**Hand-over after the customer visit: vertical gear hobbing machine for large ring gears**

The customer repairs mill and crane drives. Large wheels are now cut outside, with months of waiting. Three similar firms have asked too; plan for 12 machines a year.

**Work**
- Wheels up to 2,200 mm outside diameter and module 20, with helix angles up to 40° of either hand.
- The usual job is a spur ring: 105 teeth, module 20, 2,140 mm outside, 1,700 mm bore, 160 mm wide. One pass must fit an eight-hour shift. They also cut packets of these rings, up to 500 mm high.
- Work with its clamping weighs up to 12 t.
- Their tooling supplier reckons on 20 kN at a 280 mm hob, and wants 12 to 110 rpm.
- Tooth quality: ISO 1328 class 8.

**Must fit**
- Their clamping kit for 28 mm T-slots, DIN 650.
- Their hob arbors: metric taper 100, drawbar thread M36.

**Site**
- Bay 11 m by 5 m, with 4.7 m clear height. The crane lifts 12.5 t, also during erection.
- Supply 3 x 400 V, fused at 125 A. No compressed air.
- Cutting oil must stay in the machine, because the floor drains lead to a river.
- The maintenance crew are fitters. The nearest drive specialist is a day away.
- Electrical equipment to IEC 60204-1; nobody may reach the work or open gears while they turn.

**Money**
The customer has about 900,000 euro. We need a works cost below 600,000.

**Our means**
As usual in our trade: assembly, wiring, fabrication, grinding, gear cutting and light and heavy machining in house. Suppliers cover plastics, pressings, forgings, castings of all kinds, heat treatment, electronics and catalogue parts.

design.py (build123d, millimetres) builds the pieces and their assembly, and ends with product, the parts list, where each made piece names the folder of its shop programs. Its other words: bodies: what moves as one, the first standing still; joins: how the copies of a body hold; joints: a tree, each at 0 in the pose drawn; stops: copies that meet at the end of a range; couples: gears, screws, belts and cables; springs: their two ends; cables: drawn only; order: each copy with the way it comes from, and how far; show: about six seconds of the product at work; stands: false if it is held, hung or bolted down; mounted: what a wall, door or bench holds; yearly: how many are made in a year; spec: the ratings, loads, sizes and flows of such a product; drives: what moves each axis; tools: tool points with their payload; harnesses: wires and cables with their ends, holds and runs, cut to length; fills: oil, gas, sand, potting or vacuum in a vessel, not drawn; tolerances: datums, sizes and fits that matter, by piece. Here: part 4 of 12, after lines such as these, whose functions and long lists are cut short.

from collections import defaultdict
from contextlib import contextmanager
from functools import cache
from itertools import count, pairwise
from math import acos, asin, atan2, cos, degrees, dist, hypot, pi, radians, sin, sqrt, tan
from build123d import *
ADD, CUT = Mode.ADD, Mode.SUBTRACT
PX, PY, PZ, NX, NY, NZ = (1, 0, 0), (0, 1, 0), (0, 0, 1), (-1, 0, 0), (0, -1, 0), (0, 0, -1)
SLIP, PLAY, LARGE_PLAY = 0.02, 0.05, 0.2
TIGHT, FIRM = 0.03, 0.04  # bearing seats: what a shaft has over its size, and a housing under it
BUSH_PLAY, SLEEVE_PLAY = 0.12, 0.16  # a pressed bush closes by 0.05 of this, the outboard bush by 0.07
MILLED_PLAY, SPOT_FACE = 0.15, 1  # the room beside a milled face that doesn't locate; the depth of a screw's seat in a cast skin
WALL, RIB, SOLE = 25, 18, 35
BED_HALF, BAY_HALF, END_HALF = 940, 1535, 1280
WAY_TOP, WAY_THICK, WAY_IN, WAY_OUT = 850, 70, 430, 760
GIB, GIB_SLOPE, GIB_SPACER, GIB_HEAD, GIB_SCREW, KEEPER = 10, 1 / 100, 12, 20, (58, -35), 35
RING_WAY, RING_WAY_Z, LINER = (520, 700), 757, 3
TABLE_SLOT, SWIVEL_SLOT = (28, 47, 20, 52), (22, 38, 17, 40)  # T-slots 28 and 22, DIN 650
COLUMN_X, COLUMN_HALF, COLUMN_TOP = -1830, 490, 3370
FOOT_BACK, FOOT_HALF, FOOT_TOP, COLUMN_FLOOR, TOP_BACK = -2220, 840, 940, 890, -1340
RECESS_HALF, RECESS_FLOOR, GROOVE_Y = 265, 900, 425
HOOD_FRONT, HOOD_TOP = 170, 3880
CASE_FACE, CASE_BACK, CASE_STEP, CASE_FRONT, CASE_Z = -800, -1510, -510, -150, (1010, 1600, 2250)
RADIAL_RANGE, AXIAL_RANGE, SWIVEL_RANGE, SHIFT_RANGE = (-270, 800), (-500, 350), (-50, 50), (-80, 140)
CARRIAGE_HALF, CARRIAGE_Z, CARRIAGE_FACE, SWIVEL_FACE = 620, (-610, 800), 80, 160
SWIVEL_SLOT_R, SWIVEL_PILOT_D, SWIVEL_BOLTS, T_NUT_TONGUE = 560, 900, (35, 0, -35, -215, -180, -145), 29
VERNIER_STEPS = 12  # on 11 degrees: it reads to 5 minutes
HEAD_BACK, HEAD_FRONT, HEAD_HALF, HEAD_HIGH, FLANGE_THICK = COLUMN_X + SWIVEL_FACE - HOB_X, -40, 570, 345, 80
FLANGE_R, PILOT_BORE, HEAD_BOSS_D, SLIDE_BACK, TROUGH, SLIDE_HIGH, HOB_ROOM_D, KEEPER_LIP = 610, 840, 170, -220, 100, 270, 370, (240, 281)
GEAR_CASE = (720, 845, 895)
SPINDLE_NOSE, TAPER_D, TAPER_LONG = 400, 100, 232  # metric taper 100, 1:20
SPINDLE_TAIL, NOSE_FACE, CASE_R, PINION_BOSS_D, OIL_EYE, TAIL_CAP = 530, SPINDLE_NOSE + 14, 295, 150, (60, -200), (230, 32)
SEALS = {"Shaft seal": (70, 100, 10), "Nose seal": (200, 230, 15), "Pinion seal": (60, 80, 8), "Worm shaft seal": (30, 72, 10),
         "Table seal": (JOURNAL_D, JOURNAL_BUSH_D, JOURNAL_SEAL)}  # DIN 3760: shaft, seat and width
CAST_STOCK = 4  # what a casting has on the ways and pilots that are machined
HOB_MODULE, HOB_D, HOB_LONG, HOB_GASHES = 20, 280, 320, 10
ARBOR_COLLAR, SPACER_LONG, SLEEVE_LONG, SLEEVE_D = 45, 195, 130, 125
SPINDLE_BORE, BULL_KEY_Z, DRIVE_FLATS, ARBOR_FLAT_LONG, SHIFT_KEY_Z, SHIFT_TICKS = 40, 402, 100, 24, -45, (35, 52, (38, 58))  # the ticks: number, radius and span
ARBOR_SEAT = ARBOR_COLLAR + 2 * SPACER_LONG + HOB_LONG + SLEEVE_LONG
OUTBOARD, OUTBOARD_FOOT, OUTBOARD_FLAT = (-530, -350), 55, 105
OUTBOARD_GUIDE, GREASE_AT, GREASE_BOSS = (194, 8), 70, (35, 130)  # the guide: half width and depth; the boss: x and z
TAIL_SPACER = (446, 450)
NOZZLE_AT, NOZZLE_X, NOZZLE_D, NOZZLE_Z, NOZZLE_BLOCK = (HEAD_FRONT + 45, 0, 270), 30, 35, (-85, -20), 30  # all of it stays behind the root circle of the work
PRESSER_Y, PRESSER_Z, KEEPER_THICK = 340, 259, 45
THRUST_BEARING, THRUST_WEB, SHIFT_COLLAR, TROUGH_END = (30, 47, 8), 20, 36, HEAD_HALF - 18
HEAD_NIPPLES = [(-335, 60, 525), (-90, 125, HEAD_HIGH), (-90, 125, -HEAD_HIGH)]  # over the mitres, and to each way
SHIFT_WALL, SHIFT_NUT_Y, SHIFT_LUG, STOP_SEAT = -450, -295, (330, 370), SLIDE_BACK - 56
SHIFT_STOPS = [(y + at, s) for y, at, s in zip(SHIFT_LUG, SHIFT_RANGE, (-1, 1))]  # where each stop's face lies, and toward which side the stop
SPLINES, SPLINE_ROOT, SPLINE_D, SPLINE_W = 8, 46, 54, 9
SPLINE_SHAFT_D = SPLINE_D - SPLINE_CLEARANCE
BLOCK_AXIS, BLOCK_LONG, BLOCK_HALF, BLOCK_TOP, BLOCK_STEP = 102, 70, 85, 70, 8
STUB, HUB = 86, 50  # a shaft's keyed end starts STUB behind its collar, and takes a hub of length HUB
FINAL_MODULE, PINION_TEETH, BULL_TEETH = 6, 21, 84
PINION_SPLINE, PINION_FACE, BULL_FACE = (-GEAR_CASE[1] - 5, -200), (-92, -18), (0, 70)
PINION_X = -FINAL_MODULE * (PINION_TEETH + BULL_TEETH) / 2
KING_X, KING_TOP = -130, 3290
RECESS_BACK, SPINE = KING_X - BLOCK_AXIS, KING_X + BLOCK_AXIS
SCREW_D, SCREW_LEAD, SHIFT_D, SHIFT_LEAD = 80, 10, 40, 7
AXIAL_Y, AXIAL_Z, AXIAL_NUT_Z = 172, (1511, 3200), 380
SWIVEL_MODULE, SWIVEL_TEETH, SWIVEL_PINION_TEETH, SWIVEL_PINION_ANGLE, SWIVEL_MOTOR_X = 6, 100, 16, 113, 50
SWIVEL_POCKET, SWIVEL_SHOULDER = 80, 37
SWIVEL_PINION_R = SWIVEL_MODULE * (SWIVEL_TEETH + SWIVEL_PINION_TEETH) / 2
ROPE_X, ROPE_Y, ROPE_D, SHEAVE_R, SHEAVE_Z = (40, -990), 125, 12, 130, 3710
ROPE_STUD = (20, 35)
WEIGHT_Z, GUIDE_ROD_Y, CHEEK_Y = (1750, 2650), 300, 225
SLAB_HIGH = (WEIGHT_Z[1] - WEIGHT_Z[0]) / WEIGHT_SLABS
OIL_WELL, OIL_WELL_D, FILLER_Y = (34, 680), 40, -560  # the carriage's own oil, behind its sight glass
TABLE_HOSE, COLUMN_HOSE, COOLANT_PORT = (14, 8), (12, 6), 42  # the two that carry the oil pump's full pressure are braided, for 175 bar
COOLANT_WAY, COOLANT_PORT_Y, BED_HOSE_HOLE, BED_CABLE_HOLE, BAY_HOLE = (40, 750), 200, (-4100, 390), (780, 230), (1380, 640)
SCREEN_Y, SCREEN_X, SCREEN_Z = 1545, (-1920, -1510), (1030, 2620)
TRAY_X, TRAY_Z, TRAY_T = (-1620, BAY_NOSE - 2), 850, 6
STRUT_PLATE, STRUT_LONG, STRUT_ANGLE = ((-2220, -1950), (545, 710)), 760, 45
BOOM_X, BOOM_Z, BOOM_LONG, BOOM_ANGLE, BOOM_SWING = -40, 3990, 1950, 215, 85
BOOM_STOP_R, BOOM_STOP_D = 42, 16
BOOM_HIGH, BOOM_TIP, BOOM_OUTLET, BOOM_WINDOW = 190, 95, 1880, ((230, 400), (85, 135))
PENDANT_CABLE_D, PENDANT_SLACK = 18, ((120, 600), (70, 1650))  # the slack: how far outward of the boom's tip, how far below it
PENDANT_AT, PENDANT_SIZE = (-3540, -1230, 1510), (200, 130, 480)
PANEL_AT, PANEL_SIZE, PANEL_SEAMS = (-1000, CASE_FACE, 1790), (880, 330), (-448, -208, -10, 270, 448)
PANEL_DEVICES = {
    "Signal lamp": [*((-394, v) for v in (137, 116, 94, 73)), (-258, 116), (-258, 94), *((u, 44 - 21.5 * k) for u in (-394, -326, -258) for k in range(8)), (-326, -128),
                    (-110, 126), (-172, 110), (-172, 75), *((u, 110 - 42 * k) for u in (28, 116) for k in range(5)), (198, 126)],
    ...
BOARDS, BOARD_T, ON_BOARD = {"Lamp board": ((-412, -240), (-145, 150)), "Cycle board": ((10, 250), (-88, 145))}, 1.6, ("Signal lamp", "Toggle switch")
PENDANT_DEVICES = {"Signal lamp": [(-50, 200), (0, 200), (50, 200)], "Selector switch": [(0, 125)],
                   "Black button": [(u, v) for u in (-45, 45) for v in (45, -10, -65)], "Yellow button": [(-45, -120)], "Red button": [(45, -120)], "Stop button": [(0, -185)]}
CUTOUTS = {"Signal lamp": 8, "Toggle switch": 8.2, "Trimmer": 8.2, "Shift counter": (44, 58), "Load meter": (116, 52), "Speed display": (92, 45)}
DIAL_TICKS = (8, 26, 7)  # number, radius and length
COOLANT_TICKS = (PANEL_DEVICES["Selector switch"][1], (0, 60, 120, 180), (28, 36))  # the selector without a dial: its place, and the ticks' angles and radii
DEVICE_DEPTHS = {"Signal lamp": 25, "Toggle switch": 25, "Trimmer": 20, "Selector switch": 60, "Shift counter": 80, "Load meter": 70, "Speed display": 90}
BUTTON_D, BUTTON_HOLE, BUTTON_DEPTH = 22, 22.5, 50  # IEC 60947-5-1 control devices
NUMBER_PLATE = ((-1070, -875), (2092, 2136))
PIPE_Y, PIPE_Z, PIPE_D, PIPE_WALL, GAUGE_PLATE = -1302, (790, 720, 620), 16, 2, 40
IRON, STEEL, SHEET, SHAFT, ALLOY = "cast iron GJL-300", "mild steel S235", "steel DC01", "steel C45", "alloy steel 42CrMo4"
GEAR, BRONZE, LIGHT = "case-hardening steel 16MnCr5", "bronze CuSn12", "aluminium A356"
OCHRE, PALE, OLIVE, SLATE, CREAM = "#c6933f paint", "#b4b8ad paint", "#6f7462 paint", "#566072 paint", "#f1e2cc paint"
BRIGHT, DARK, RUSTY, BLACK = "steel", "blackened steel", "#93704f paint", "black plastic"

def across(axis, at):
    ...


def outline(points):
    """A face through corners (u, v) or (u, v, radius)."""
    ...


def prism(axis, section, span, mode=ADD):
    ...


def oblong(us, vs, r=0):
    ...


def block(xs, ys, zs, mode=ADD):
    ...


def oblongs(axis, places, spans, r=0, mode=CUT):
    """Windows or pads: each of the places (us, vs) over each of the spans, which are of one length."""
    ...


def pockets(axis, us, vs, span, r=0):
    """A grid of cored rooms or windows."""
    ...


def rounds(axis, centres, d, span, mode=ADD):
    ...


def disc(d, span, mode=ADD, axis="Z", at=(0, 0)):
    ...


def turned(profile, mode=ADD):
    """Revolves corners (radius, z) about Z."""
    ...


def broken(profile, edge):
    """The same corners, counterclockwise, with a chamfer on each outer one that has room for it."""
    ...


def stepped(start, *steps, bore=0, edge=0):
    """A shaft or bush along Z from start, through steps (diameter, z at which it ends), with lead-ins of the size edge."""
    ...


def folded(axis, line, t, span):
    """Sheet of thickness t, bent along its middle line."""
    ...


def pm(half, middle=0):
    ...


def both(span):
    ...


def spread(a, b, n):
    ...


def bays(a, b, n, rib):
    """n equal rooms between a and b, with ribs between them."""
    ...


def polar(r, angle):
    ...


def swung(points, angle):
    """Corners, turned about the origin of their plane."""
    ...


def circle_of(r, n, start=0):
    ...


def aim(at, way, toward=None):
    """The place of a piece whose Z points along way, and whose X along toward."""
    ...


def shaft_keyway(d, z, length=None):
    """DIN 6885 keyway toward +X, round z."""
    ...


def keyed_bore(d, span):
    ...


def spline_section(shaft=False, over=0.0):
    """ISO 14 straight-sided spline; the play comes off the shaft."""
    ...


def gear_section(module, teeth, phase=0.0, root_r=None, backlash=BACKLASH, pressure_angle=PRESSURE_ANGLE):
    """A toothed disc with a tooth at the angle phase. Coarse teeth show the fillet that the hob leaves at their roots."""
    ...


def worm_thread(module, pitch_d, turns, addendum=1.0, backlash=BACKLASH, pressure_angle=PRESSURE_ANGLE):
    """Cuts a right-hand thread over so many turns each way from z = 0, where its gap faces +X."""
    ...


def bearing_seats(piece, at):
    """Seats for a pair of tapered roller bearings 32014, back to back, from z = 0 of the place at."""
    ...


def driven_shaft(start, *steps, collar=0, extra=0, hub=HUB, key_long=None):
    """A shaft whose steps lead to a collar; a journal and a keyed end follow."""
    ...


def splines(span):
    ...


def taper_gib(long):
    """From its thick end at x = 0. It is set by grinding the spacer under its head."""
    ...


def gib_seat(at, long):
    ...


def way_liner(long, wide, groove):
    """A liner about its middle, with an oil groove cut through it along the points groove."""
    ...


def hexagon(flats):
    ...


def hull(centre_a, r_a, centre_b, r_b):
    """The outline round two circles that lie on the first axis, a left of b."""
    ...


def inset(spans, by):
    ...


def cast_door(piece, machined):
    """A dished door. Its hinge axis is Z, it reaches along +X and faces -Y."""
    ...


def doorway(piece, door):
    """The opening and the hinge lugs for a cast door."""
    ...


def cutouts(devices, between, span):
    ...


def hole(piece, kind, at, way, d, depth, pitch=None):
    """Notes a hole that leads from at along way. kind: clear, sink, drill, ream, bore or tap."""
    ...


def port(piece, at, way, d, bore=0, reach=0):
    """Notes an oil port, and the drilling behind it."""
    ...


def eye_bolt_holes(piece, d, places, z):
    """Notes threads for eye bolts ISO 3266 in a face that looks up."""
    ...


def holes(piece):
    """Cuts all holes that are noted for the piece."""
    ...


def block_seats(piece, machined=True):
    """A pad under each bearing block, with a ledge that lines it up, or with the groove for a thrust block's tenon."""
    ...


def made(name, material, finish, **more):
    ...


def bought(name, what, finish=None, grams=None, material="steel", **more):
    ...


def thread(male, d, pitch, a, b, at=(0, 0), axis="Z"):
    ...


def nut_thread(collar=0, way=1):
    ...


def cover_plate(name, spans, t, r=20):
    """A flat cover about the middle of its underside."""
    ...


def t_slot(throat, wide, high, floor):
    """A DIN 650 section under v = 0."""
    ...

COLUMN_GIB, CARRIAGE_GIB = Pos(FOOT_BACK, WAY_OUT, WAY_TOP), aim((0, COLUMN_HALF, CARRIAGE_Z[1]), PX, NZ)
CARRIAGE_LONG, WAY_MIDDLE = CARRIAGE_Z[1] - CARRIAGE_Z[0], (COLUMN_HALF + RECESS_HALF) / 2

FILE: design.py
@made("Sheave axle", SHAFT, BRIGHT)
def make_sheave_axle():
    with BuildPart() as p:
        stepped(-CHEEK_Y - 28, (64, -CHEEK_Y - 20), (50, CHEEK_Y + 20), edge=1)
        holes("Sheave axle")
    return p.part


@made("Sheave spacer", STEEL, DARK)
def make_sheave_spacer():
    with BuildPart() as p:
        stepped(ROPE_Y + 22, (60, CHEEK_Y - 20 - LARGE_PLAY), bore=50 + LARGE_PLAY, edge=0.5)
    return p.part


@made("Counterweight", "cast iron", OLIVE)
def make_counterweight(machined=True):
    """One of its slabs. Each is turned half round on the one below, so that all are alike; the ropes' threads take the eye bolts that lower them"""
    high = SLAB_HIGH
    with BuildPart() as p:
        prism("Z", oblong(pm(210), pm(380), 30), (0, high))
        if machined:
            for y in pm(GUIDE_ROD_Y):
                hole("Counterweight", "drill", (0, y, high), NZ, 40.5, high)
            holes("Counterweight")
    return p.part


@made("Guide rod", SHAFT, BRIGHT)
def make_guide_rod():
    with BuildPart() as p:
        disc(40, (0, COLUMN_TOP - COLUMN_FLOOR))
        holes("Guide rod")
    return p.part


@bought("Rope terminal", f"swaged rope terminal {ROPE_D}, stud M{ROPE_STUD[0]}", "zinc steel", threads=[thread(True, ROPE_STUD[0], 2.5, 0, -ROPE_STUD[1])])
def make_rope_terminal():
    with BuildPart() as p:
        stepped(-ROPE_STUD[1], (ROPE_STUD[0], 0), (22, 70))
        prism("Z", hexagon(30), (0, 20))
    return p.part


@made("Hood", IRON, OCHRE)
def make_hood(machined=True):
    def shell(t, r):
        low = Plane.XY.offset(COLUMN_TOP + 8) * outline(oblong((TOP_BACK - 10 + t, HOOD_FRONT - t), pm(COLUMN_HALF + 5 - t), r))
        high = Plane.XY.offset(HOOD_TOP - t) * outline(oblong((TOP_BACK + 60 + t, HOOD_FRONT - 45 - t), pm(COLUMN_HALF - 65 - t), r))
        return [low, high]
    with BuildPart() as p:
        loft(shell(0, 35), ruled=True)
        fillet(p.faces().sort_by(Axis.Z)[-1].edges(), 20)
        loft(shell(12, 23), ruled=True, mode=CUT)
        disc(180, (HOOD_TOP - 30, HOOD_TOP - 6), at=(BOOM_X, 0))
        if machined:
            holes("Hood")
    return p.part


@bought("Blower", "motor cooling blower with filter, 400 V 0.55 kW", "#b39a72 paint", 24000)
def make_blower():
    with BuildPart() as p:
        prism("Z", oblong(pm(148), pm(148), 25), (110, 470))
        fillet(p.faces().sort_by(Axis.Z)[-1].edges(), 22)
        for z in spread(190, 400, 6):
            block(pm(150), pm(150), pm(6, z), CUT)
        prism("Z", oblong(pm(138), pm(138), 20), (120, 440))
        prism("Z", oblong(pm(145), pm(145), 15), (0, 12))
        disc(230, (12, 110))
        holes("Blower")
    return p.part


# ---- carriage

VERNIER = [swung(oblong(pm(1), (FLANGE_R + 1, FLANGE_R + (18 if k else 30)), 0.8), k * (1 - 1 / VERNIER_STEPS)) for k in range(-VERNIER_STEPS // 2, VERNIER_STEPS // 2 + 1)], 0.5


@made("Carriage", IRON, OCHRE)
def make_carriage(machined=True):
    face, pinion, (well_x, well_z) = (pm(CARRIAGE_HALF), CARRIAGE_Z), polar(SWIVEL_PINION_R, SWIVEL_PINION_ANGLE), OIL_WELL
    with BuildPart() as p:
        for d, x in ((2200, CARRIAGE_FACE - 8), (1660, CARRIAGE_FACE), (1400, CARRIAGE_FACE + 9), (1290, SWIVEL_FACE)):
            disc(d, (0, x), axis="X")
        block((0, SWIVEL_FACE), *face, Mode.INTERSECT)
        for ys in both((COLUMN_HALF + PLAY, CARRIAGE_HALF)):
            block((-WAY_THICK - PLAY, 0), ys, CARRIAGE_Z)
        pockets("X", both((RECESS_HALF, COLUMN_HALF + PLAY)), [CARRIAGE_Z], (0, LINER))
        block((SPINE, 0), pm(RECESS_HALF - 8), CARRIAGE_Z)
        pockets("X", both((12, RECESS_HALF - 35)), [*bays(CARRIAGE_Z[0] + 30, -200, 2, WALL), (450, 630)], (SPINE, SWIVEL_MOTOR_X), 20)
        prism("Z", [(0, AXIAL_Y - 85), (0, AXIAL_Y + 85), (KING_X - 85, AXIAL_Y + 85, 50), (KING_X - 85, AXIAL_Y - 85, 50)], (AXIAL_NUT_Z - 120, AXIAL_NUT_Z))
        disc(SWIVEL_PILOT_D, (SWIVEL_FACE - SWIVEL_POCKET, SWIVEL_FACE), CUT, "X")
        block_seats("Carriage", machined)
        if machined:
            gib_seat(CARRIAGE_GIB, CARRIAGE_LONG)
            revolve(outline([(SWIVEL_FACE + v, SWIVEL_SLOT_R + u) for u, v in t_slot(*SWIVEL_SLOT)]), Axis.X, mode=CUT)
            extrude([across("X", SWIVEL_FACE) * outline(points) for points in VERNIER[0]], VERNIER[1], dir=NX, mode=CUT)
            # the nut, the drive through the swivel axis, the swivel motor, and the T-nuts' way in
            hole("Carriage", "bore", (KING_X, AXIAL_Y, AXIAL_NUT_Z), NZ, 110, 120)
            hole("Carriage", "bore", (SWIVEL_FACE - SWIVEL_POCKET, 0, 0), NX, 220, SWIVEL_FACE - SWIVEL_POCKET - SPINE - BLOCK_LONG)
            bearing_seats("Carriage", aim((SPINE, 0, 0), PX))
            for d, x in ((196, SWIVEL_MOTOR_X), (100, SWIVEL_FACE - SWIVEL_POCKET)):
                hole("Carriage", "bore", (SPINE, *pinion), PX, d, x - SPINE)
            hole("Carriage", "bore", (SWIVEL_FACE, SWIVEL_SLOT_R, 0), NX, 54, SWIVEL_SLOT[3])
            # the oil well, its filler, and its wick holes to the ways, the mitres and the nut
            hole("Carriage", "drill", (well_x, -CARRIAGE_HALF, well_z), PY, OIL_WELL_D, CARRIAGE_HALF + COLUMN_HALF)
            port("Carriage", (well_x, FILLER_Y, CARRIAGE_Z[1]), NZ, 20, 16, CARRIAGE_Z[1] - well_z)
            for x, y in ((LINER, -WAY_MIDDLE), (LINER, WAY_MIDDLE), (SPINE, 0), (SPINE, AXIAL_Y + 70)):
                hole("Carriage", "drill", (x, y, well_z - 15), PX, 3, well_x - x)
            # the coolant passes through the upper corner, out of the gear case's sweep
            port("Carriage", (COOLANT_WAY[0], CARRIAGE_HALF, COOLANT_WAY[1]), NY, COOLANT_PORT, 30, CARRIAGE_HALF - COOLANT_PORT_Y + 15)
            port("Carriage", (CARRIAGE_FACE, COOLANT_PORT_Y, COOLANT_WAY[1]), NX, COOLANT_PORT, 28, CARRIAGE_FACE - COOLANT_WAY[0])
            holes("Carriage")
    return p.part


@made("Carriage liner", "PTFE slideway liner", "#3f6b62 plastic")
def make_carriage_liner():
    feed = OIL_WELL[1] - 15 - sum(CARRIAGE_Z) / 2
    with BuildPart() as p:
        way_liner(CARRIAGE_LONG, COLUMN_HALF - RECESS_HALF, [*((x, 85 if k % 2 else -85) for k, x in enumerate(spread(-620, 420, 5))), (feed - 15, 0), (feed + 15, 0)])
    return p.part


@made("Carriage gib", IRON, BRIGHT)
def make_carriage_gib():
    with BuildPart() as p:
        taper_gib(CARRIAGE_LONG)
        holes("Carriage gib")
    return p.part


@made("Carriage keeper", SHAFT, OCHRE)
def make_carriage_keeper():
    with BuildPart() as p:
        block(pm(CARRIAGE_LONG / 2), (-55, CARRIAGE_HALF - COLUMN_HALF), (-KEEPER, 0))
        holes("Carriage keeper")
    return p.part


SWIVEL_MOTOR = "brake motor 400 V 0.18 kW with planetary gearbox 1200:1, 1200 N m, splined shaft 8 x 46 x 54 and geared limit switch"


@bought("Swivel motor", SWIVEL_MOTOR, SLATE, 24000)
def make_swivel_motor():
    with BuildPart() as p:
        stepped(-275, (120, -130), (150, -12), (190, 0), (99.9, 30))
        disc(60.1, (0, 30), CUT)
        holes("Swivel motor")
    return p.part


@bought("Swivel motor shaft", SWIVEL_MOTOR, BRIGHT, 1500)
def make_swivel_motor_shaft():
    with BuildPart() as p:
        stepped(PLAY, (60, SWIVEL_SHOULDER), (SPLINE_SHAFT_D, SWIVEL_SHOULDER + HUB - 1))
        splines((SWIVEL_SHOULDER, SWIVEL_SHOULDER + HUB))
        holes("Swivel motor shaft")
    return p.part


@made("Swivel pinion", GEAR, BRIGHT)
def make_swivel_pinion():
    with BuildPart() as p:
        prism("Z", gear_section(SWIVEL_MODULE, SWIVEL_PINION_TEETH), (0, HUB))
        prism("Z", spline_section(), (0, HUB), CUT)
    return p.part


@made("Swivel gear", SHAFT, BRIGHT)
def make_swivel_gear():
    with BuildPart() as p:
        prism("Z", gear_section(SWIVEL_MODULE, SWIVEL_TEETH), (-72, -24))
        disc(570, (-24, 0))
        disc(480, (-72, 0), CUT)
        holes("Swivel gear")
    return p.part


@made("Swivel T-nut", SHAFT, DARK)
def make_swivel_t_nut():
    """For T-slot 22; its tall tongue reaches into the head, which keeps it square to the slot."""
    with BuildPart() as p:
        block(pm(17.5), pm(17.5), (-14, 0))
        block(pm(10.6), pm(17.5), (0, T_NUT_TONGUE))
        holes("Swivel T-nut")
    return p.part


# ---- hob head

def vee(gap=0.0):
    """The section of the slide's bed in the head: two ways at 45 degrees."""
    reach = HEAD_FRONT - SLIDE_BACK
    return [(SLIDE_BACK, gap - TROUGH), (HEAD_FRONT, gap - TROUGH - reach), (HEAD_FRONT, TROUGH + reach - gap), (SLIDE_BACK, TROUGH - gap)]


T_NUT_SEATS = [swung(oblong(pm(24), pm(10.65, SWIVEL_SLOT_R), 6), a) for a in SWIVEL_BOLTS], (HEAD_BACK, HEAD_BACK + 8)
SWIVEL_TICKS = [(swung(oblong(pm(0.75), pm(1, FLANGE_R)), a), (HEAD_BACK, HEAD_BACK + (15 if a % 5 else 25))) for a in range(SWIVEL_RANGE[0], SWIVEL_RANGE[1] + 1)]


@made("Swivel head", IRON, "#8d8458 paint")
def make_swivel_head(machined=True):
    """The slide shuts its trough, in which the mitres, the pinion's spline and the shift screw run in grease."""
    floor, flange, stock = PINION_X - BLOCK_AXIS, HEAD_BACK + FLANGE_THICK, 0 if machined else CAST_STOCK
    with BuildPart() as p:
        revolve(outline([(HEAD_BACK, 0), (HEAD_BACK, FLANGE_R), (flange, FLANGE_R, 10), (flange, 520), (flange + 130, 420, 40), (flange + 170, 0)]), Axis.X)
        block((HEAD_BACK + 2, HEAD_FRONT), pm(HEAD_HALF), pm(HEAD_HIGH))
        disc(SWIVEL_PILOT_D - LARGE_PLAY + 2 * stock, (HEAD_BACK - 30, HEAD_BACK), axis="X")
        prism("Y", vee(stock * sqrt(2)), pm(700), CUT)
        block((floor, SLIDE_BACK + 2 * stock), (SHIFT_WALL + 30, TROUGH_END), pm(TROUGH), CUT)
        block((SLIDE_BACK - 1, SLIDE_BACK + 2 * stock), (TROUGH_END, 700), pm(TROUGH), CUT)
        block((floor, SLIDE_BACK), (HEAD_HALF, 700), pm(TROUGH), CUT)
        block((PINION_X - 35, SLIDE_BACK), (SHIFT_WALL + THRUST_WEB, SHIFT_WALL + 30), pm(35), CUT)
        prism("Y", [(floor, -TROUGH), (SLIDE_BACK, -TROUGH), (SLIDE_BACK, TROUGH), (SLIDE_BACK - 30, 290, 20), (floor, 290, 20)], (-700, SHIFT_WALL), CUT)
        block((HEAD_BACK + 12, flange), (-700, -HEAD_HALF), pm(HEAD_HIGH), CUT)
        for s in (-1, 1):  # cored from the drive end
            prism("Y", [(flange, s * 140, 20), (-235, s * 140, 20), (-115, s * 260, 20), (-115, s * 310, 20), (flange, s * 310, 20)], (SHIFT_WALL + 40, HEAD_HALF), CUT)
        disc(40, (TROUGH, HEAD_NIPPLES[0][2]), at=HEAD_NIPPLES[0][:2])
        block_seats("Swivel head", machined)
        disc(PILOT_BORE, (HEAD_BACK - 30, HEAD_BACK), CUT, "X")
        disc(HEAD_BOSS_D, (floor - BLOCK_LONG, HEAD_BACK), axis="X")
        oblongs("X", [(sorted((y, y + 30 * s)), (-TROUGH, 48 - TROUGH)) for y, s in SHIFT_STOPS], [(floor, STOP_SEAT)], mode=ADD)
        if machined:
            eye_bolt_holes("Swivel head", 20, [(-270, y) for y in pm(365)], HEAD_HIGH)
            for d, depth in ((52, THRUST_BEARING[2]), (32, THRUST_WEB)):
                hole("Swivel head", "bore", (PINION_X, SHIFT_WALL, 0), PY, d, depth)
            hole("Swivel head", "bore", (PINION_X, HEAD_HALF, 0), NY, SPLINE_D + 1, HEAD_HALF - TROUGH_END)
            for x, y, z in HEAD_NIPPLES:
                port("Swivel head", (x, y, z), NZ if z > 0 else PZ, 10, 8, abs(z) - TROUGH - max(0, x - SLIDE_BACK) + 5)
            bearing_seats("Swivel head", aim((floor, 0, 0), NX))
            for points in T_NUT_SEATS[0]:
                prism("X", points, T_NUT_SEATS[1], CUT)
            add([Solid.extrude(across("X", a) * outline(points), (b - a, 0, 0)) for points, (a, b) in SWIVEL_TICKS], mode=CUT)  # a tick for each degree
            holes("Swivel head")
    return p.part

@made("Head end cover", STEEL, "#c79a35 paint")
def make_head_end_cover():
    with BuildPart() as p:
        block((HEAD_BACK + 60, HEAD_FRONT), (-5, 0), pm(HEAD_HIGH))
        prism("Y", [(PINION_X + 10, 0), (HEAD_FRONT, -295), (HEAD_FRONT, 295)], (-5, 0), CUT)
        prism("Y", vee(-6), (-5, 0), CUT)
        disc(56, (-5, 0), CUT, "Y", (PINION_X, 0))
        holes("Head end cover")
    return p.part


@made("Slide keeper", SHAFT, BRIGHT)
def make_slide_keeper():
    """Its lip stands clear of the slide, which the pressers hold down."""
    with BuildPart() as p:
        block((0, KEEPER_THICK), pm(HEAD_HALF - 10), (KEEPER_LIP[0], HEAD_HIGH))
        block((0, MILLED_PLAY), pm(HEAD_HALF), KEEPER_LIP, CUT)
        holes("Slide keeper")
    return p.part


@bought("Slide presser", "disc spring pressure unit M24x1.5, 10 kN, with bronze pad", DARK, 750, threads=[thread(True, 24, 1.5, 0, -35)])
def make_slide_presser():
    """Four of them clamp the slide in its vee without play. Their friction, 10 kN, holds the hob's thrust, and the shift motor overcomes it"""
    with BuildPart() as p:
        stepped(-KEEPER_THICK, (18, -35), (24, 0), (46, 42), edge=1)
        prism("Z", hexagon(30), (42, 54))
    return p.part


@bought("Thrust bearing", "needle thrust bearing AXK 3047 with two washers LS 3047", BRIGHT, 60)
def make_thrust_bearing():
    bore, outside, wide = THRUST_BEARING
    with BuildPart() as p:
        stepped(0, (outside, 3), (outside - 1, wide - 3), (outside, wide), bore=bore)
    return p.part


OUTBOARD_SLOT = oblong((OUTBOARD[0] - 40, OUTBOARD[1] + 15), pm(OUTBOARD_GUIDE[0]), 12)


@made("Hob slide", IRON, "#b8923f paint")
def make_hob_slide(machined=True):
    (near, far, _), (_, seal_d, seal_wide) = GEAR_CASE, SEALS["Nose seal"]
    with BuildPart() as p:
        prism("Y", vee(PLAY if machined else -CAST_STOCK * sqrt(2)), (OUTBOARD[0] - 10, near))
        for zs in both((SLIDE_HIGH, HEAD_HIGH)):
            block((SLIDE_BACK, 0), (-HEAD_HALF, near), zs, CUT)
        disc(HOB_ROOM_D, (-HEAD_HALF, NOSE_FACE), CUT, "Y")
        block((SLIDE_BACK - 46, SLIDE_BACK), SHIFT_LUG, (5 - TROUGH, 35 - TROUGH))
        disc(280, (NOSE_FACE, near), axis="Y")
        # the gear case, with bosses for its filler and drain
        prism("Y", hull(PINION_X, 110, 0, CASE_R), (near, far))
        disc(50, pm(CASE_R + 5), at=(0, far - 50))
        prism("Y", hull(PINION_X, 80, 0, CASE_R - 30), (near + WALL, far), CUT)
        disc(200, (NOSE_FACE, far), CUT, "Y")
        if machined:
            prism("X", OUTBOARD_SLOT, (HEAD_FRONT - OUTBOARD_GUIDE[1], HEAD_FRONT), CUT)
            hole("Hob slide", "bore", (0, NOSE_FACE, 0), PY, seal_d, seal_wide)
            hole("Hob slide", "bore", (0, NOSE_FACE, 0), PY, 225 - FIRM, SPINDLE_NOSE + 88 - NOSE_FACE)
            hole("Hob slide", "bore", (PINION_X, near + WALL, 0), NY, *SEALS["Pinion seal"][1:])
            hole("Hob slide", "bore", (PINION_X, near + WALL, 0), NY, 66, WALL)
            for s in (-1, 1):
                hole("Hob slide", "tap", (0, far - 50, s * (CASE_R + 5)), (0, 0, -s), 20, 36, 1.5)
            holes("Hob slide")
    return p.part


@made("Gear case cover", IRON, "#b8923f paint")
def make_gear_case_cover(machined=True):
    _, near, far = GEAR_CASE
    with BuildPart() as p:
        prism("Y", hull(PINION_X, 192, 0, CASE_R), (near, far))
        disc(PINION_BOSS_D, (far, near + 5 + BLOCK_LONG), axis="Y", at=(PINION_X, 0))
        disc(90, (near, near + 5 + BLOCK_LONG), CUT, "Y", (PINION_X, 0))
        disc(150, (near, far), CUT, "Y")
        if machined:
            hole("Gear case cover", "bore", (PINION_X, near, 0), PY, 112, 5)
            bearing_seats("Gear case cover", aim((PINION_X, near + 5, 0), PY))
            hole("Gear case cover", "bore", (0, far, 0), NY, 160, far - near)
            hole("Gear case cover", "bore", (0, far, 0), NY, 170 - FIRM, far - near - 5)
            port("Gear case cover", (OIL_EYE[0], far, OIL_EYE[1]), NY, 20, 16, far - near)
            holes("Gear case cover")
    return p.part


@made("Tail cap", SHAFT, "#b8923f paint")
def make_tail_cap():
    """Shuts the gear case behind the spindle's lock nut, and carries the tail seal"""
    (d, high), (_, seat, wide) = TAIL_CAP, SEALS["Shaft seal"]
    with BuildPart() as p:
        stepped(-5, (170 - LARGE_PLAY, 0), (d, high), bore=80, edge=1)
        disc(152, (-5, 16), CUT)
        disc(seat, (high - wide, high), CUT)
        holes("Tail cap")
    return p.part


@bought("Drain plug", "magnetic drain plug DIN 910 M20x1.5, with sealing ring", "zinc steel", 70, threads=[thread(True, 20, 1.5, 0, -14)])
def make_drain_plug():
    with BuildPart() as p:
        stepped(-14, (20, 0), (25, 4))
        prism("Z", hexagon(19), (4, 12))
    return p.part


@bought("Oil eye", "oil level eye M20x1.5", "brass", 30, "brass", threads=[thread(True, 20, 1.5, 0, -10)])
def make_oil_eye():
    with BuildPart() as p:
        disc(20, (-10, 0))
        prism("Z", hexagon(24), (0, 8))
        disc(15, (5, 8), CUT)
    return p.part


def metric_taper(long):
    """(radius, z) of the metric taper 100, from its gauge line at z = 0 to z = long."""
    return [(TAPER_D / 2, 0), (TAPER_D / 2 - abs(long) / 40, long)]


@made("Hob spindle", GEAR, BRIGHT, threads=[thread(True, 110, 2, 486, 509)])
def make_hob_spindle():
    with BuildPart() as p:
        stepped(-20, (SEALS["Nose seal"][0], 30), (170, 40), (150 + TIGHT, 100), (145, 360), (130 - SLIP, TAIL_SPACER[0] - 1), (110 + TIGHT, 481), (106.5, 486), (110, 509),
                (SEALS["Shaft seal"][0], SPINDLE_TAIL), bore=SPINDLE_BORE, edge=1)
        turned([(0, -20), (55, -20), (55, 0), *metric_taper(TAPER_LONG + 8), (0, TAPER_LONG + 8)], CUT)
        block(pm(110), pm((DRIVE_FLATS + LARGE_PLAY) / 2), (-20, 0), CUT)
        shaft_keyway(130, BULL_KEY_Z)
    return p.part


@made("Bull gear", GEAR, BRIGHT)
def make_bull_gear():
    with BuildPart() as p:
        prism("Z", gear_section(FINAL_MODULE, BULL_TEETH), BULL_FACE)
        stepped(BULL_FACE[1], (190, 82), (152, 86))
        keyed_bore(130, (0, 86))
        eye_bolt_holes("Bull gear", 12, circle_of(160, 2, 90), BULL_FACE[1])
        holes("Bull gear")
    return p.part


@made("Tail spacer", SHAFT, BRIGHT)
def make_tail_spacer():
    """Ground at assembly until the spindle's two bearings have 0.02 of preload with the nut tight"""
    with BuildPart() as p:
        stepped(0, (150, TAIL_SPACER[1] - TAIL_SPACER[0]), bore=110 + LARGE_PLAY)
    return p.part


@made("Pinion shaft", GEAR, BRIGHT, threads=[nut_thread()])
def make_pinion_shaft():
    with BuildPart() as p:
        driven_shaft(PINION_SPLINE[0], (SPLINE_SHAFT_D, PINION_SPLINE[1]), (45, -140), (SEALS["Pinion seal"][0], -80), (80, 0))
        splines(PINION_SPLINE)
        prism("Z", gear_section(FINAL_MODULE, PINION_TEETH, root_r=2.8), PINION_FACE)
        holes("Pinion shaft")
    return p.part


@made("Flywheel", SHAFT, BRIGHT)
def make_flywheel():
    with BuildPart() as p:
        turned(broken([(0, 0), (95, 0), (95, -30), (160, -30), (160, 70), (95, 70), (95, HUB), (0, HUB)], 2))
        keyed_bore(50, (0, HUB))
        eye_bolt_holes("Flywheel", 12, circle_of(65, 2, 90), HUB)
        holes("Flywheel")
    return p.part


@made("Flywheel guard", IRON, "#b8923f paint")
def make_flywheel_guard(machined=True):
    with BuildPart() as p:
        turned([(166, 0), (190, 0), (190, 128, 6), (0, 128), (0, 118), (166, 118, 4)])
        if machined:
            holes("Flywheel guard")
    return p.part


@made("Drawbar", ALLOY, DARK, threads=[thread(True, 36, 4, -355, -275)])
def make_drawbar():
    with BuildPart() as p:
        stepped(-355, (36, -275), (30, -263), (36, 0), (58, 3), edge=1)
        prism("Z", hexagon(60), (2, 30))
    return p.part


ARBOR_THREADS = [thread(False, 36, 4, -TAPER_LONG, 70 - TAPER_LONG), thread(True, 56, 4, ARBOR_SEAT + 3, ARBOR_SEAT + 65)]


def arbor(d):
    turned([(0, 0), *metric_taper(-TAPER_LONG), (0, -TAPER_LONG)])
    stepped(0, (TAPER_D - 2, 3), (130, ARBOR_COLLAR), (d - SLIP, ARBOR_SEAT - 5), (50, ARBOR_SEAT + 3), (56, ARBOR_SEAT + 65), edge=1)
    for ys in both((DRIVE_FLATS / 2, 70)):
        block(pm(70), ys, (0, ARBOR_FLAT_LONG), CUT)
    shaft_keyway(d, SPINDLE_NOSE)
    hole(f"Arbor {d}", "tap", (0, 0, -TAPER_LONG), PZ, 36, 80, 4)
    holes(f"Arbor {d}")


@made("Arbor 80", GEAR, BRIGHT, threads=ARBOR_THREADS)
def make_arbor_80():
    with BuildPart() as p:
        arbor(80)
    return p.part


@made("Arbor 60", GEAR, BRIGHT, threads=ARBOR_THREADS)
def make_arbor_60():
    with BuildPart() as p:
        arbor(60)
    return p.part


@made("Spacer 80", GEAR, "#a88a6a paint")
def make_spacer_80():
    with BuildPart() as p:
        stepped(0, (120, SPACER_LONG), bore=80 + PLAY, edge=2)
    return p.part


@made("Spacer 60", GEAR, "#a88a6a paint")
def make_spacer_60():
    with BuildPart() as p:
        stepped(0, (90, (ARBOR_SEAT - ARBOR_COLLAR) / 4), bore=60 + PLAY, edge=2)
    return p.part


@made("Arbor sleeve", GEAR, BRIGHT)
def make_arbor_sleeve():
    with BuildPart() as p:
        stepped(0, (SLEEVE_D - SLEEVE_PLAY, SLEEVE_LONG), bore=80 + PLAY, edge=2)
    return p.part


@made("Arbor nut", SHAFT, BRIGHT, threads=[thread(False, 56, 4, 0, 60)])
def make_arbor_nut():
    with BuildPart() as p:
        disc(84, (0, 15))
        prism("Z", hexagon(85), (15, 60))
        disc(56, (0, 60), CUT)
    return p.part


@bought("Hob", "gear hob module 20, 20 degrees, single start, 280 x 320, bore 80", BRIGHT)
def make_hob():
    tip, gash_floor = HOB_D / 2, HOB_D / 2 - 2.5 * HOB_MODULE - 8
    gash = outline([(gash_floor, 0), (tip + 5, 0), polar(tip + 5, -17), polar(gash_floor, -8)])  # its radial faces cut downward, toward the table
    with BuildPart() as p:
        stepped(-HOB_LONG / 2, (130, 10 - HOB_LONG / 2), (HOB_D, HOB_LONG / 2 - 10), (130, HOB_LONG / 2))
        keyed_bore(80, pm(HOB_LONG / 2))
        worm_thread(HOB_MODULE, HOB_D - 2.5 * HOB_MODULE, 3, addendum=1.25)
        extrude([Pos(0, 0, -HOB_LONG / 2) * Rot(0, 0, 5 + 360 * k / HOB_GASHES) * gash for k in range(HOB_GASHES)], HOB_LONG, dir=PZ, mode=CUT)
    return p.part


@made("Outboard bearing", IRON, "#8f8871 paint")
def make_outboard_bearing(machined=True):
    """The tongue under its foot slides into the slide's guide, which finds the spindle's axis again and takes the cut. Its flat clears the work."""
    with BuildPart() as p:
        disc(250, OUTBOARD, axis="Y")
        chamfer(p.edges().filter_by(GeomType.CIRCLE), 10)
        block((HEAD_FRONT, HEAD_FRONT + OUTBOARD_FOOT), inset([OUTBOARD], 12)[0], pm(235))
        block((HEAD_FRONT + 1 - OUTBOARD_GUIDE[1], HEAD_FRONT), inset([OUTBOARD], 12)[0], pm(OUTBOARD_GUIDE[0] - SLIP / 2))
        block((OUTBOARD_FLAT, 130), OUTBOARD, pm(125), CUT)
        prism("Z", oblong(pm(18, GREASE_BOSS[0]), pm(38, sum(OUTBOARD) / 2), 12), (90, GREASE_BOSS[1]))
        disc(150, OUTBOARD, CUT, "Y")
        disc(180, (OUTBOARD[0], OUTBOARD[0] + 40), CUT, "Y")
        if machined:
            hole("Outboard bearing", "bore", (0, OUTBOARD[1], 0), NY, 160, OUTBOARD[1] - OUTBOARD[0] - 40)
            port("Outboard bearing", (GREASE_BOSS[0], OUTBOARD[1] - GREASE_AT, GREASE_BOSS[1]), NZ, 10, 6, 62)
            eye_bolt_holes("Outboard bearing", 12, [(GREASE_BOSS[0], OUTBOARD[0] + GREASE_AT)], GREASE_BOSS[1])
            holes("Outboard bearing")
    return p.part


@made("Outboard bush", BRONZE, "bronze")
def make_outboard_bush():
    with BuildPart() as p:
        stepped(0, (160.08, OUTBOARD[1] - OUTBOARD[0] - 40), bore=SLEEVE_D, edge=2)
        hole("Outboard bush", "drill", (80.1, 0, GREASE_AT), NX, 5, 18)
        holes("Outboard bush")
    return p.part


@bought("Grease nipple", "grease nipple DIN 71412 M10x1", "zinc steel", 10, threads=[thread(True, 10, 1, 0, -6)])
def make_grease_nipple():
    with BuildPart() as p:
        stepped(-6, (10, 0), (5, 8), (6.5, 12))
        prism("Z", hexagon(11), (0, 4))
    return p.part


@made("Shift screw", ALLOY, BRIGHT, threads=[thread(True, SHIFT_D, SHIFT_LEAD, 50, 345)])
def make_shift_screw():
    with BuildPart() as p:
        stepped(-160, (30 - SLIP, THRUST_WEB + THRUST_BEARING[2]), (46, SHIFT_COLLAR), (31, 50), (SHIFT_D, 345), edge=1)  # Tr40x7
        shaft_keyway(30, SHIFT_KEY_Z)
        holes("Shift screw")
    return p.part


@made("Shift nut", BRONZE, "bronze", threads=[thread(False, SHIFT_D, SHIFT_LEAD, -35, 35)])
def make_shift_nut():
    with BuildPart() as p:
        prism("Z", [(-35, -35, 15), (SLIDE_BACK - PINION_X, -60), (SLIDE_BACK - PINION_X, 60), (-35, 35, 15)], pm(35))
        disc(SHIFT_D, pm(35), CUT)
        holes("Shift nut")
    return p.part


@made("Shift dial", SHAFT, BRIGHT)
def make_shift_dial():
    """One tick is 0.2 mm of shift."""
    ticks, r, (start, end) = SHIFT_TICKS
    with BuildPart() as p:
        turned([(15, 0), (23, 0), (23, start), (r, start), (r, 90, 10), (0, 90), (0, 71), (15, 71)])
        with Locations((0, 0, (start + end) / 2)), PolarLocations(r, ticks):
            Cylinder(0.5, end - start, mode=CUT)
        holes("Shift dial")
    return p.part


SHIFT_MOTOR = "motor 400 V 0.25 kW with worm gearbox 60:1, 70 N m, hollow shaft 30 and geared limit switch"


@bought("Shift motor", SHIFT_MOTOR, SLATE, 8000)
def make_shift_motor():
    with BuildPart() as p:
        prism("Z", oblong((-92, 60), pm(62), 15), (-88, 0))
        disc(86, (-265, -60), axis="Y", at=(-48, -45))
        disc(50.1, (-88, 0), CUT)
        holes("Shift motor")
    return p.part


@bought("Shift motor shaft", SHIFT_MOTOR, BRIGHT, 900)
def make_shift_motor_shaft():
    with BuildPart() as p:
        disc(50, (-90, 0))
        keyed_bore(30, (-90, 0))
    return p.part


@bought("Head terminal box", "terminal box 56 x 70 x 70, IP65, with 10 terminals 500 V and glands", "#8f9499 paint", 350, "aluminium")
def make_head_terminal_box():
    with BuildPart() as p:
        prism("Z", oblong(pm(28), pm(35), 5), (0, 70))
        block(pm(12), pm(50), (0, 3))
        holes("Head terminal box")
    return p.part


@made("Coolant block", STEEL, BRIGHT)
def make_coolant_block():
    with BuildPart() as p:
        block((0, 2 * NOZZLE_X), pm(45), pm(NOZZLE_BLOCK))
        hole("Coolant block", "sink", (NOZZLE_X, 0, -NOZZLE_BLOCK), PZ, NOZZLE_D, NOZZLE_BLOCK + NOZZLE_Z[1])
        port("Coolant block", (NOZZLE_X, 0, NOZZLE_BLOCK), NZ, COOLANT_PORT, 30, 2 * NOZZLE_BLOCK)
        holes("Coolant block")
    return p.part


@made("Coolant nozzle", STEEL, BRIGHT)
def make_coolant_nozzle():
    """It floods the top of the hob, whose teeth carry the coolant down into the cut."""
    with BuildPart() as p:
        stepped(NOZZLE_Z[0], (NOZZLE_D, NOZZLE_Z[1]), bore=NOZZLE_D - 2 * PIPE_WALL)
    return p.part


# ---- controls

@made("Control case", IRON, OCHRE)
def make_control_case(machined=True):
    low, middle, high = CASE_Z
    side = lambda t: [(CASE_BACK + t, low + t), (CASE_FRONT - t, low + t), (CASE_FRONT - t, middle - t), (CASE_STEP - t, middle - t), (CASE_STEP - t, high - t), (CASE_BACK + t, high - t)]
    with BuildPart() as p:
        prism("Y", [(*corner, 25) for corner in side(0)], (CASE_FACE, -COLUMN_HALF))
        fillet(p.faces().sort_by(Axis.Y)[0].edges(), 10)
        prism("Y", [(*corner, 14) for corner in side(14)], (CASE_FACE + 14, -COLUMN_HALF - 14), CUT)
        prism("Y", [(*corner, 14) for corner in side(60)], (-COLUMN_HALF - 14, -COLUMN_HALF), CUT)
        prism("Y", oblong(pm(PANEL_SIZE[0] / 2 - 5, PANEL_AT[0]), pm(PANEL_SIZE[1] / 2 - 5, PANEL_AT[2]), 10), (CASE_FACE, CASE_FACE + 14), CUT)
        doorway("Control case", "Store door")
        doorway("Control case", "Helix gear door")
        if machined:
            holes("Control case")
    return p.part


@made("Store door", LIGHT, OCHRE)
def make_store_door(machined=True):
    with BuildPart() as p:
        cast_door("Store door", machined)
    return p.part


@made("Helix gear door", LIGHT, OCHRE)
def make_helix_gear_door(machined=True):
    with BuildPart() as p:
        cast_door("Helix gear door", machined)
    return p.part


@made("Panel frame", LIGHT, OCHRE)
def make_panel_frame(machined=True):
    window = [pm(size / 2) for size in PANEL_SIZE]
    with BuildPart() as p:
        prism("Z", oblong(*inset(window, -32), 36), (0, 12))
        prism("Z", oblong(*window, 14), (0, 12), CUT)
        fillet(p.faces().sort_by(Axis.Z)[-1].edges(), 4)
        if machined:
            prism("Z", oblong(*inset(window, -8), 3), (0, 2), CUT)
            holes("Panel frame")
    return p.part


def panel_plate(k):
    between = PANEL_SEAMS[k:k + 2]
    prism("Z", oblong(between, pm(PANEL_SIZE[1] / 2 + 8), 3), (0, 2))
    cutouts(PANEL_DEVICES, between, (0, 2))


@made("Lamp plate", "aluminium 5052-H32", CREAM)
def make_lamp_plate():
    with BuildPart() as p:
        panel_plate(0)
    return p.part


@made("Setting plate", "aluminium 5052-H32", CREAM)
def make_setting_plate():
    at, angles, radii = COOLANT_TICKS
    with BuildPart() as p:
        panel_plate(1)
        with Locations([Pos(*at, 2) * Rot(0, 0, angle) * Pos(sum(radii) / 2, 0) for angle in angles]):
            Box(radii[1] - radii[0], 0.8, 0.6, mode=CUT)
    return p.part


@made("Cycle plate", "aluminium 5052-H32", CREAM)
def make_cycle_plate():
    with BuildPart() as p:
        panel_plate(2)
    return p.part


@made("Meter plate", "aluminium 5052-H32", CREAM)
def make_meter_plate():
    with BuildPart() as p:
        panel_plate(3)
    return p.part


def panel_board(name):
    """Its parts look into the case, so that its X runs against the panel's."""
    us, vs = BOARDS[name]
    prism("Z", oblong([-u for u in us], vs, 3), (0, BOARD_T))


def on_board(name, device):
    return [(u, v) for u, v in PANEL_DEVICES[device] if BOARDS[name][0][0] < u < BOARDS[name][0][1]]


@made("Lamp board", "FR4", "green plastic")
def make_lamp_board():
    (u, v), = on_board("Lamp board", "Shift counter")
    wide, high = CUTOUTS["Shift counter"]
    with BuildPart() as p:
        panel_board("Lamp board")
        prism("Z", oblong(pm(wide / 2 + 3, -u), pm(high / 2 + 3, v), 3), (0, BOARD_T), CUT)
    return p.part


@made("Cycle board", "FR4", "green plastic")
def make_cycle_board():
    (u, v), = on_board("Cycle board", "Selector switch")
    with BuildPart() as p:
        panel_board("Cycle board")
        disc(BUTTON_D + 4, (0, BOARD_T), CUT, at=(-u, v))
    return p.part


@made("Number plate", "aluminium 5052-H32", CREAM)
def make_number_plate():
    with BuildPart() as p:
        cover_plate("Number plate", NUMBER_PLATE, 2, 2)
    return p.part


BUSH_THREAD, BUTTON_THREAD = [thread(True, 8, 0.75, 0, -10)], [thread(True, 22, 1, 0, -14)]


@bought("Bush nut", "switch nut M8x0.75", "zinc steel", threads=[thread(False, 8, 0.75, 0, 4)])
def make_bush_nut():
    with BuildPart() as p:
        prism("Z", hexagon(11), (0, 4))
        disc(8, (0, 4), CUT)
    return p.part


@bought("Ring nut", "ring nut M22x1 for control devices", BLACK, None, "PA6", threads=[thread(False, 22, 1, 0, 8)])
def make_ring_nut():
    with BuildPart() as p:
        stepped(0, (29, 8), bore=22)
    return p.part


@bought("Signal lamp", "push-fit signal lamp 8 mm, 24 V 0.5 W", "#a79c8c plastic", 5, "PC")
def make_signal_lamp():
    with BuildPart() as p:
        turned([(0, -25), (4, -25), (4, 0), (6.5, 0), (6.5, 3), (4.5, 3), (4.5, 8, 4), (0, 8)])
    return p.part


@bought("Toggle switch", "toggle switch 8 mm, 24 V 2 A", BLACK, 10, "PA6", threads=BUSH_THREAD)
def make_toggle_switch():
    with BuildPart() as p:
        turned([(0, -25), (4, -25), (4, 0), (7, 0), (7, 3), (2, 4), (3.5, 22, 2), (0, 22)])
    return p.part


@bought("Trimmer", "panel trimmer 8 mm, 10 kOhm", BLACK, 6, "PA6", threads=BUSH_THREAD)
def make_trimmer():
    with BuildPart() as p:
        stepped(-DEVICE_DEPTHS["Trimmer"], (8, 0), (11, 5))
    return p.part


@bought("Selector switch", "rotary selector switch 22 mm, 24 V 6 A, with wing knob", BLACK, 110, "PA6", threads=BUTTON_THREAD)
def make_selector_switch():
    with BuildPart() as p:
        stepped(-DEVICE_DEPTHS["Selector switch"], (BUTTON_D, 0), (34, 10))
        prism("Z", [(-7, -22, 3), (7, -22, 3), (4, 24, 3), (-4, 24, 3)], (10, 28))
    return p.part


@made("Selector dial", "aluminium 5052-H32", CREAM)
def make_selector_dial():
    ticks, radius, long = DIAL_TICKS
    with BuildPart() as p:
        stepped(0, (62, 2), bore=BUTTON_HOLE)
        with Locations((0, 0, 2)), PolarLocations(radius, ticks):
            Box(long, 0.8, 0.6, mode=CUT)
    return p.part


def push_button():
    stepped(-BUTTON_DEPTH, (BUTTON_D, 0), (30, 9), (23, 12))


@bought("Black button", "push button 22 mm, black, 24 V 6 A", BLACK, 50, "PA6", threads=BUTTON_THREAD)
def make_black_button():
    with BuildPart() as p:
        push_button()
    return p.part


@bought("Red button", "push button 22 mm, red, 24 V 6 A", "#d8232a plastic", 50, "PA6", threads=BUTTON_THREAD)
def make_red_button():
    with BuildPart() as p:
        push_button()
    return p.part


@bought("Yellow button", "illuminated push button 22 mm, yellow, 24 V 6 A", "#f0a012 plastic", 55, "PA6", threads=BUTTON_THREAD)
def make_yellow_button():
    with BuildPart() as p:
        push_button()
    return p.part


@bought("Stop button", "emergency stop button 22 mm, latching, 24 V 6 A", "#d8232a plastic", 70, "PA6", threads=BUTTON_THREAD)
def make_stop_button():
    with BuildPart() as p:
        turned([(0, -BUTTON_DEPTH), (BUTTON_D / 2, -BUTTON_DEPTH), (BUTTON_D / 2, 0), (15, 0), (15, 9), (9, 9), (9, 18), (16, 18), (16, 30, 6), (0, 30)])
    return p.part


def instrument(name, bezel, high, window):
    """It is pushed into its cut-out until two barbed tongues catch behind the plate."""
    u, v = (size / 2 for size in CUTOUTS[name])
    block(pm(u), pm(v), (-DEVICE_DEPTHS[name], 0))
    for s in (-1, 1):
        block((s * (u - 3), s * u), pm(6), (-22, 0), CUT)
        prism("Y", [(s * (u - 1.2), -22), (s * u, -22), (s * u, -8), (s * (u + 0.6), -3), (s * (u + 0.6), -2), (s * (u - 1.2), -2)], pm(5))
    prism("Z", oblong(*(pm(size / 2) for size in bezel), 3), (0, high))
    block(*window, (high - 2, high), CUT)


@bought("Shift counter", "preset counter 50 x 64, 24 V 3 W", BLACK, 250, "ABS")
def make_shift_counter():
    with BuildPart() as p:
        instrument("Shift counter", (50, 64), 8, (pm(18), (4, 14)))
        block(pm(16), (19, 25), (8, 11))
        for u in spread(-14, 14, 5):
            block(pm(2, u), (-22, -10), (8, 11))
    return p.part


@bought("Load meter", "moving coil load meter 126 x 62, 10 V", BLACK, 250, "ABS")
def make_load_meter():
    with BuildPart() as p:
        instrument("Load meter", (126, 62), 10, (pm(51), pm(19)))
    return p.part


@bought("Meter scale", "moving coil load meter 126 x 62, 10 V", "#d9dccf plastic", None, "ABS")
def make_meter_scale():
    with BuildPart() as p:
        block(pm(51), pm(19), (8, 9))
        pockets("Z", [pm(0.3, u) for u in spread(-36, 36, 7)], [(-8, -2)], (8.7, 9))
        prism("Z", [(-36, -4), (-29, -19), (-27, -19)], (9, 9.5))
    return p.part


@bought("Speed display", "digital speed display 128 x 65, 24 V 3 W", "#33302a plastic", 300, "ABS")
def make_speed_display():
    with BuildPart() as p:
        instrument("Speed display", (90, 44), 16, (pm(38), pm(14)))
        prism("Z", oblong(pm(64), pm(32.5), 3), (0, 3))
        rounds("Z", [(u, v) for u in pm(58) for v in pm(26)], 6, (3, 4.5))
    return p.part


@made("Boom post", SHAFT, OCHRE)
def make_boom_post():
    shoulder = BOOM_Z - HOOD_TOP
    with BuildPart() as p:
        stepped(0, (170, 20), (110, shoulder), (60 - PLAY, shoulder + BOOM_HIGH + 0.2))
        hole("Boom post", "ream", (BOOM_STOP_R, 0, shoulder), NZ, BOOM_STOP_D, 32)
        holes("Boom post")
    return p.part


@made("Boom cap", SHAFT, PALE)
def make_boom_cap():
    with BuildPart() as p:
        turned([(0, 0), (45, 0), (45, 70, 8), (0, 70)])
        holes("Boom cap")
    return p.part


@made("Boom hub", STEEL, OCHRE)
def make_boom_hub():
    with BuildPart() as p:
        block((-75, 60), pm(60), (0, BOOM_HIGH))
        hole("Boom hub", "bore", (0, 0, 0), PZ, 60, BOOM_HIGH)
        holes("Boom hub")
        with BuildSketch():  # the stop pin's groove
            SlotArc(Edge.make_circle(BOOM_STOP_R, start_angle=-BOOM_SWING, end_angle=0), BOOM_STOP_D + 0.1)
        extrude(amount=12, mode=CUT)
    return p.part


def boom_taper():
    prism("Y", [(60, BOOM_HIGH - 4), (BOOM_LONG, BOOM_TIP), (BOOM_LONG, BOOM_HIGH), (60, BOOM_HIGH)], pm(60), CUT)
    prism("Y", oblong(*BOOM_WINDOW, 10), pm(60), CUT)


@made("Boom arm", STEEL, OCHRE)
def make_boom_arm():
    """The floor and one side of the boom; the other side is welded on."""
    with BuildPart() as p:
        folded("X", [(-50, 2), (48, 2), (48, BOOM_HIGH)], 4, (60, BOOM_LONG))
        boom_taper()
        holes("Boom arm")
        disc(5, (0, 4), CUT, at=(BOOM_LONG - 40, 0))
    return p.part


@made("Boom side", STEEL, OCHRE)
def make_boom_side():
    with BuildPart() as p:
        block((60, BOOM_LONG), (-50, -46), (4, BOOM_HIGH))
        boom_taper()
    return p.part


@made("Boom lid", STEEL, OCHRE)
def make_boom_lid():
    with BuildPart() as p:
        block((1, hypot(BOOM_LONG - 60, BOOM_HIGH - 4 - BOOM_TIP)), pm(50), (0, 4))
    return p.part


@made("Pendant case", LIGHT, CREAM)
def make_pendant_case(machined=True):
    wide, deep, high = PENDANT_SIZE
    face = (pm(wide / 2), pm(high / 2))
    with BuildPart() as p:
        prism("Z", oblong(*face, 20), (-deep, 0))
        prism("Z", oblong(*inset(face, 8), 12), (8 - deep, -14), CUT)
        prism("Z", oblong(*inset(face, 24), 12), (-14, 0), CUT)
        hole("Pendant case", "tap", (0, high / 2, -deep / 2), NY, 25, 8, 1.5)
        if machined:
            holes("Pendant case")
    return p.part


@made("Pendant plate", "aluminium 5052-H32", CREAM)
def make_pendant_plate():
    wide, _, high = PENDANT_SIZE
    with BuildPart() as p:
        cover_plate("Pendant plate", (pm(wide / 2), pm(high / 2)), 2)
        cutouts(PENDANT_DEVICES, pm(wide / 2), (0, 2))
    return p.part


@bought("Cable gland", "cable gland M25x1.5 with strain relief", BLACK, 40, "PA6", threads=[thread(True, 25, 1.5, 0, -8)])
def make_cable_gland():
    with BuildPart() as p:
        stepped(-8, (25, 0), (30, 35))
        prism("Z", hexagon(33), (0, 8))
        disc(PENDANT_CABLE_D, (-8, 35), CUT)
    return p.part


@made("Readout arm", LIGHT, "#1d2230 paint")
def make_readout_arm(machined=True):
    with BuildPart() as p:
        prism("Y", oblong(pm(55), pm(45), 10), (-14, 0))
        block(pm(25), (-480, -14), pm(25))
        block(pm(17), (-472, -22), (-25, 13), CUT)
        if machined:
            holes("Readout arm")
    return p.part


@bought("Readout", "position readout, one axis, 24 V 10 W", "#3a3631 paint", 2500, "aluminium")
def make_readout():
    with BuildPart() as p:
        prism("X", oblong(pm(105), (0, 145), 8), pm(60))
        block((57, 60), pm(85), (70, 125), CUT)
        holes("Readout")
    return p.part


# ---- guards

@made("Side tray", STEEL, OCHRE)
def make_side_tray():
    lip, wall, floor = -BAY_HALF - 5, -BED_HALF - TRAY_T / 2, TRAY_Z + TRAY_T / 2
    with BuildPart() as p:
        folded("X", [(lip, SCREEN_Z[0] - 60), (lip, floor), (-1120, floor), (wall, 725), (wall, 650)], TRAY_T, pm((TRAY_X[1] - TRAY_X[0]) / 2))
        holes("Side tray")
    return p.part


@made("Strut plate", STEEL, OCHRE)
def make_strut_plate():
    with BuildPart() as p:
        cover_plate("Strut plate", STRUT_PLATE, 20, 6)
    return p.part


@made("Tray strut", STEEL, OCHRE)
def make_tray_strut():
    with BuildPart() as p:
        prism("Y", [(0, 565), (STRUT_LONG, TRAY_Z - 20), (STRUT_LONG, TRAY_Z), (STRUT_LONG - 110, TRAY_Z), (0, 630)], pm(10))
    return p.part
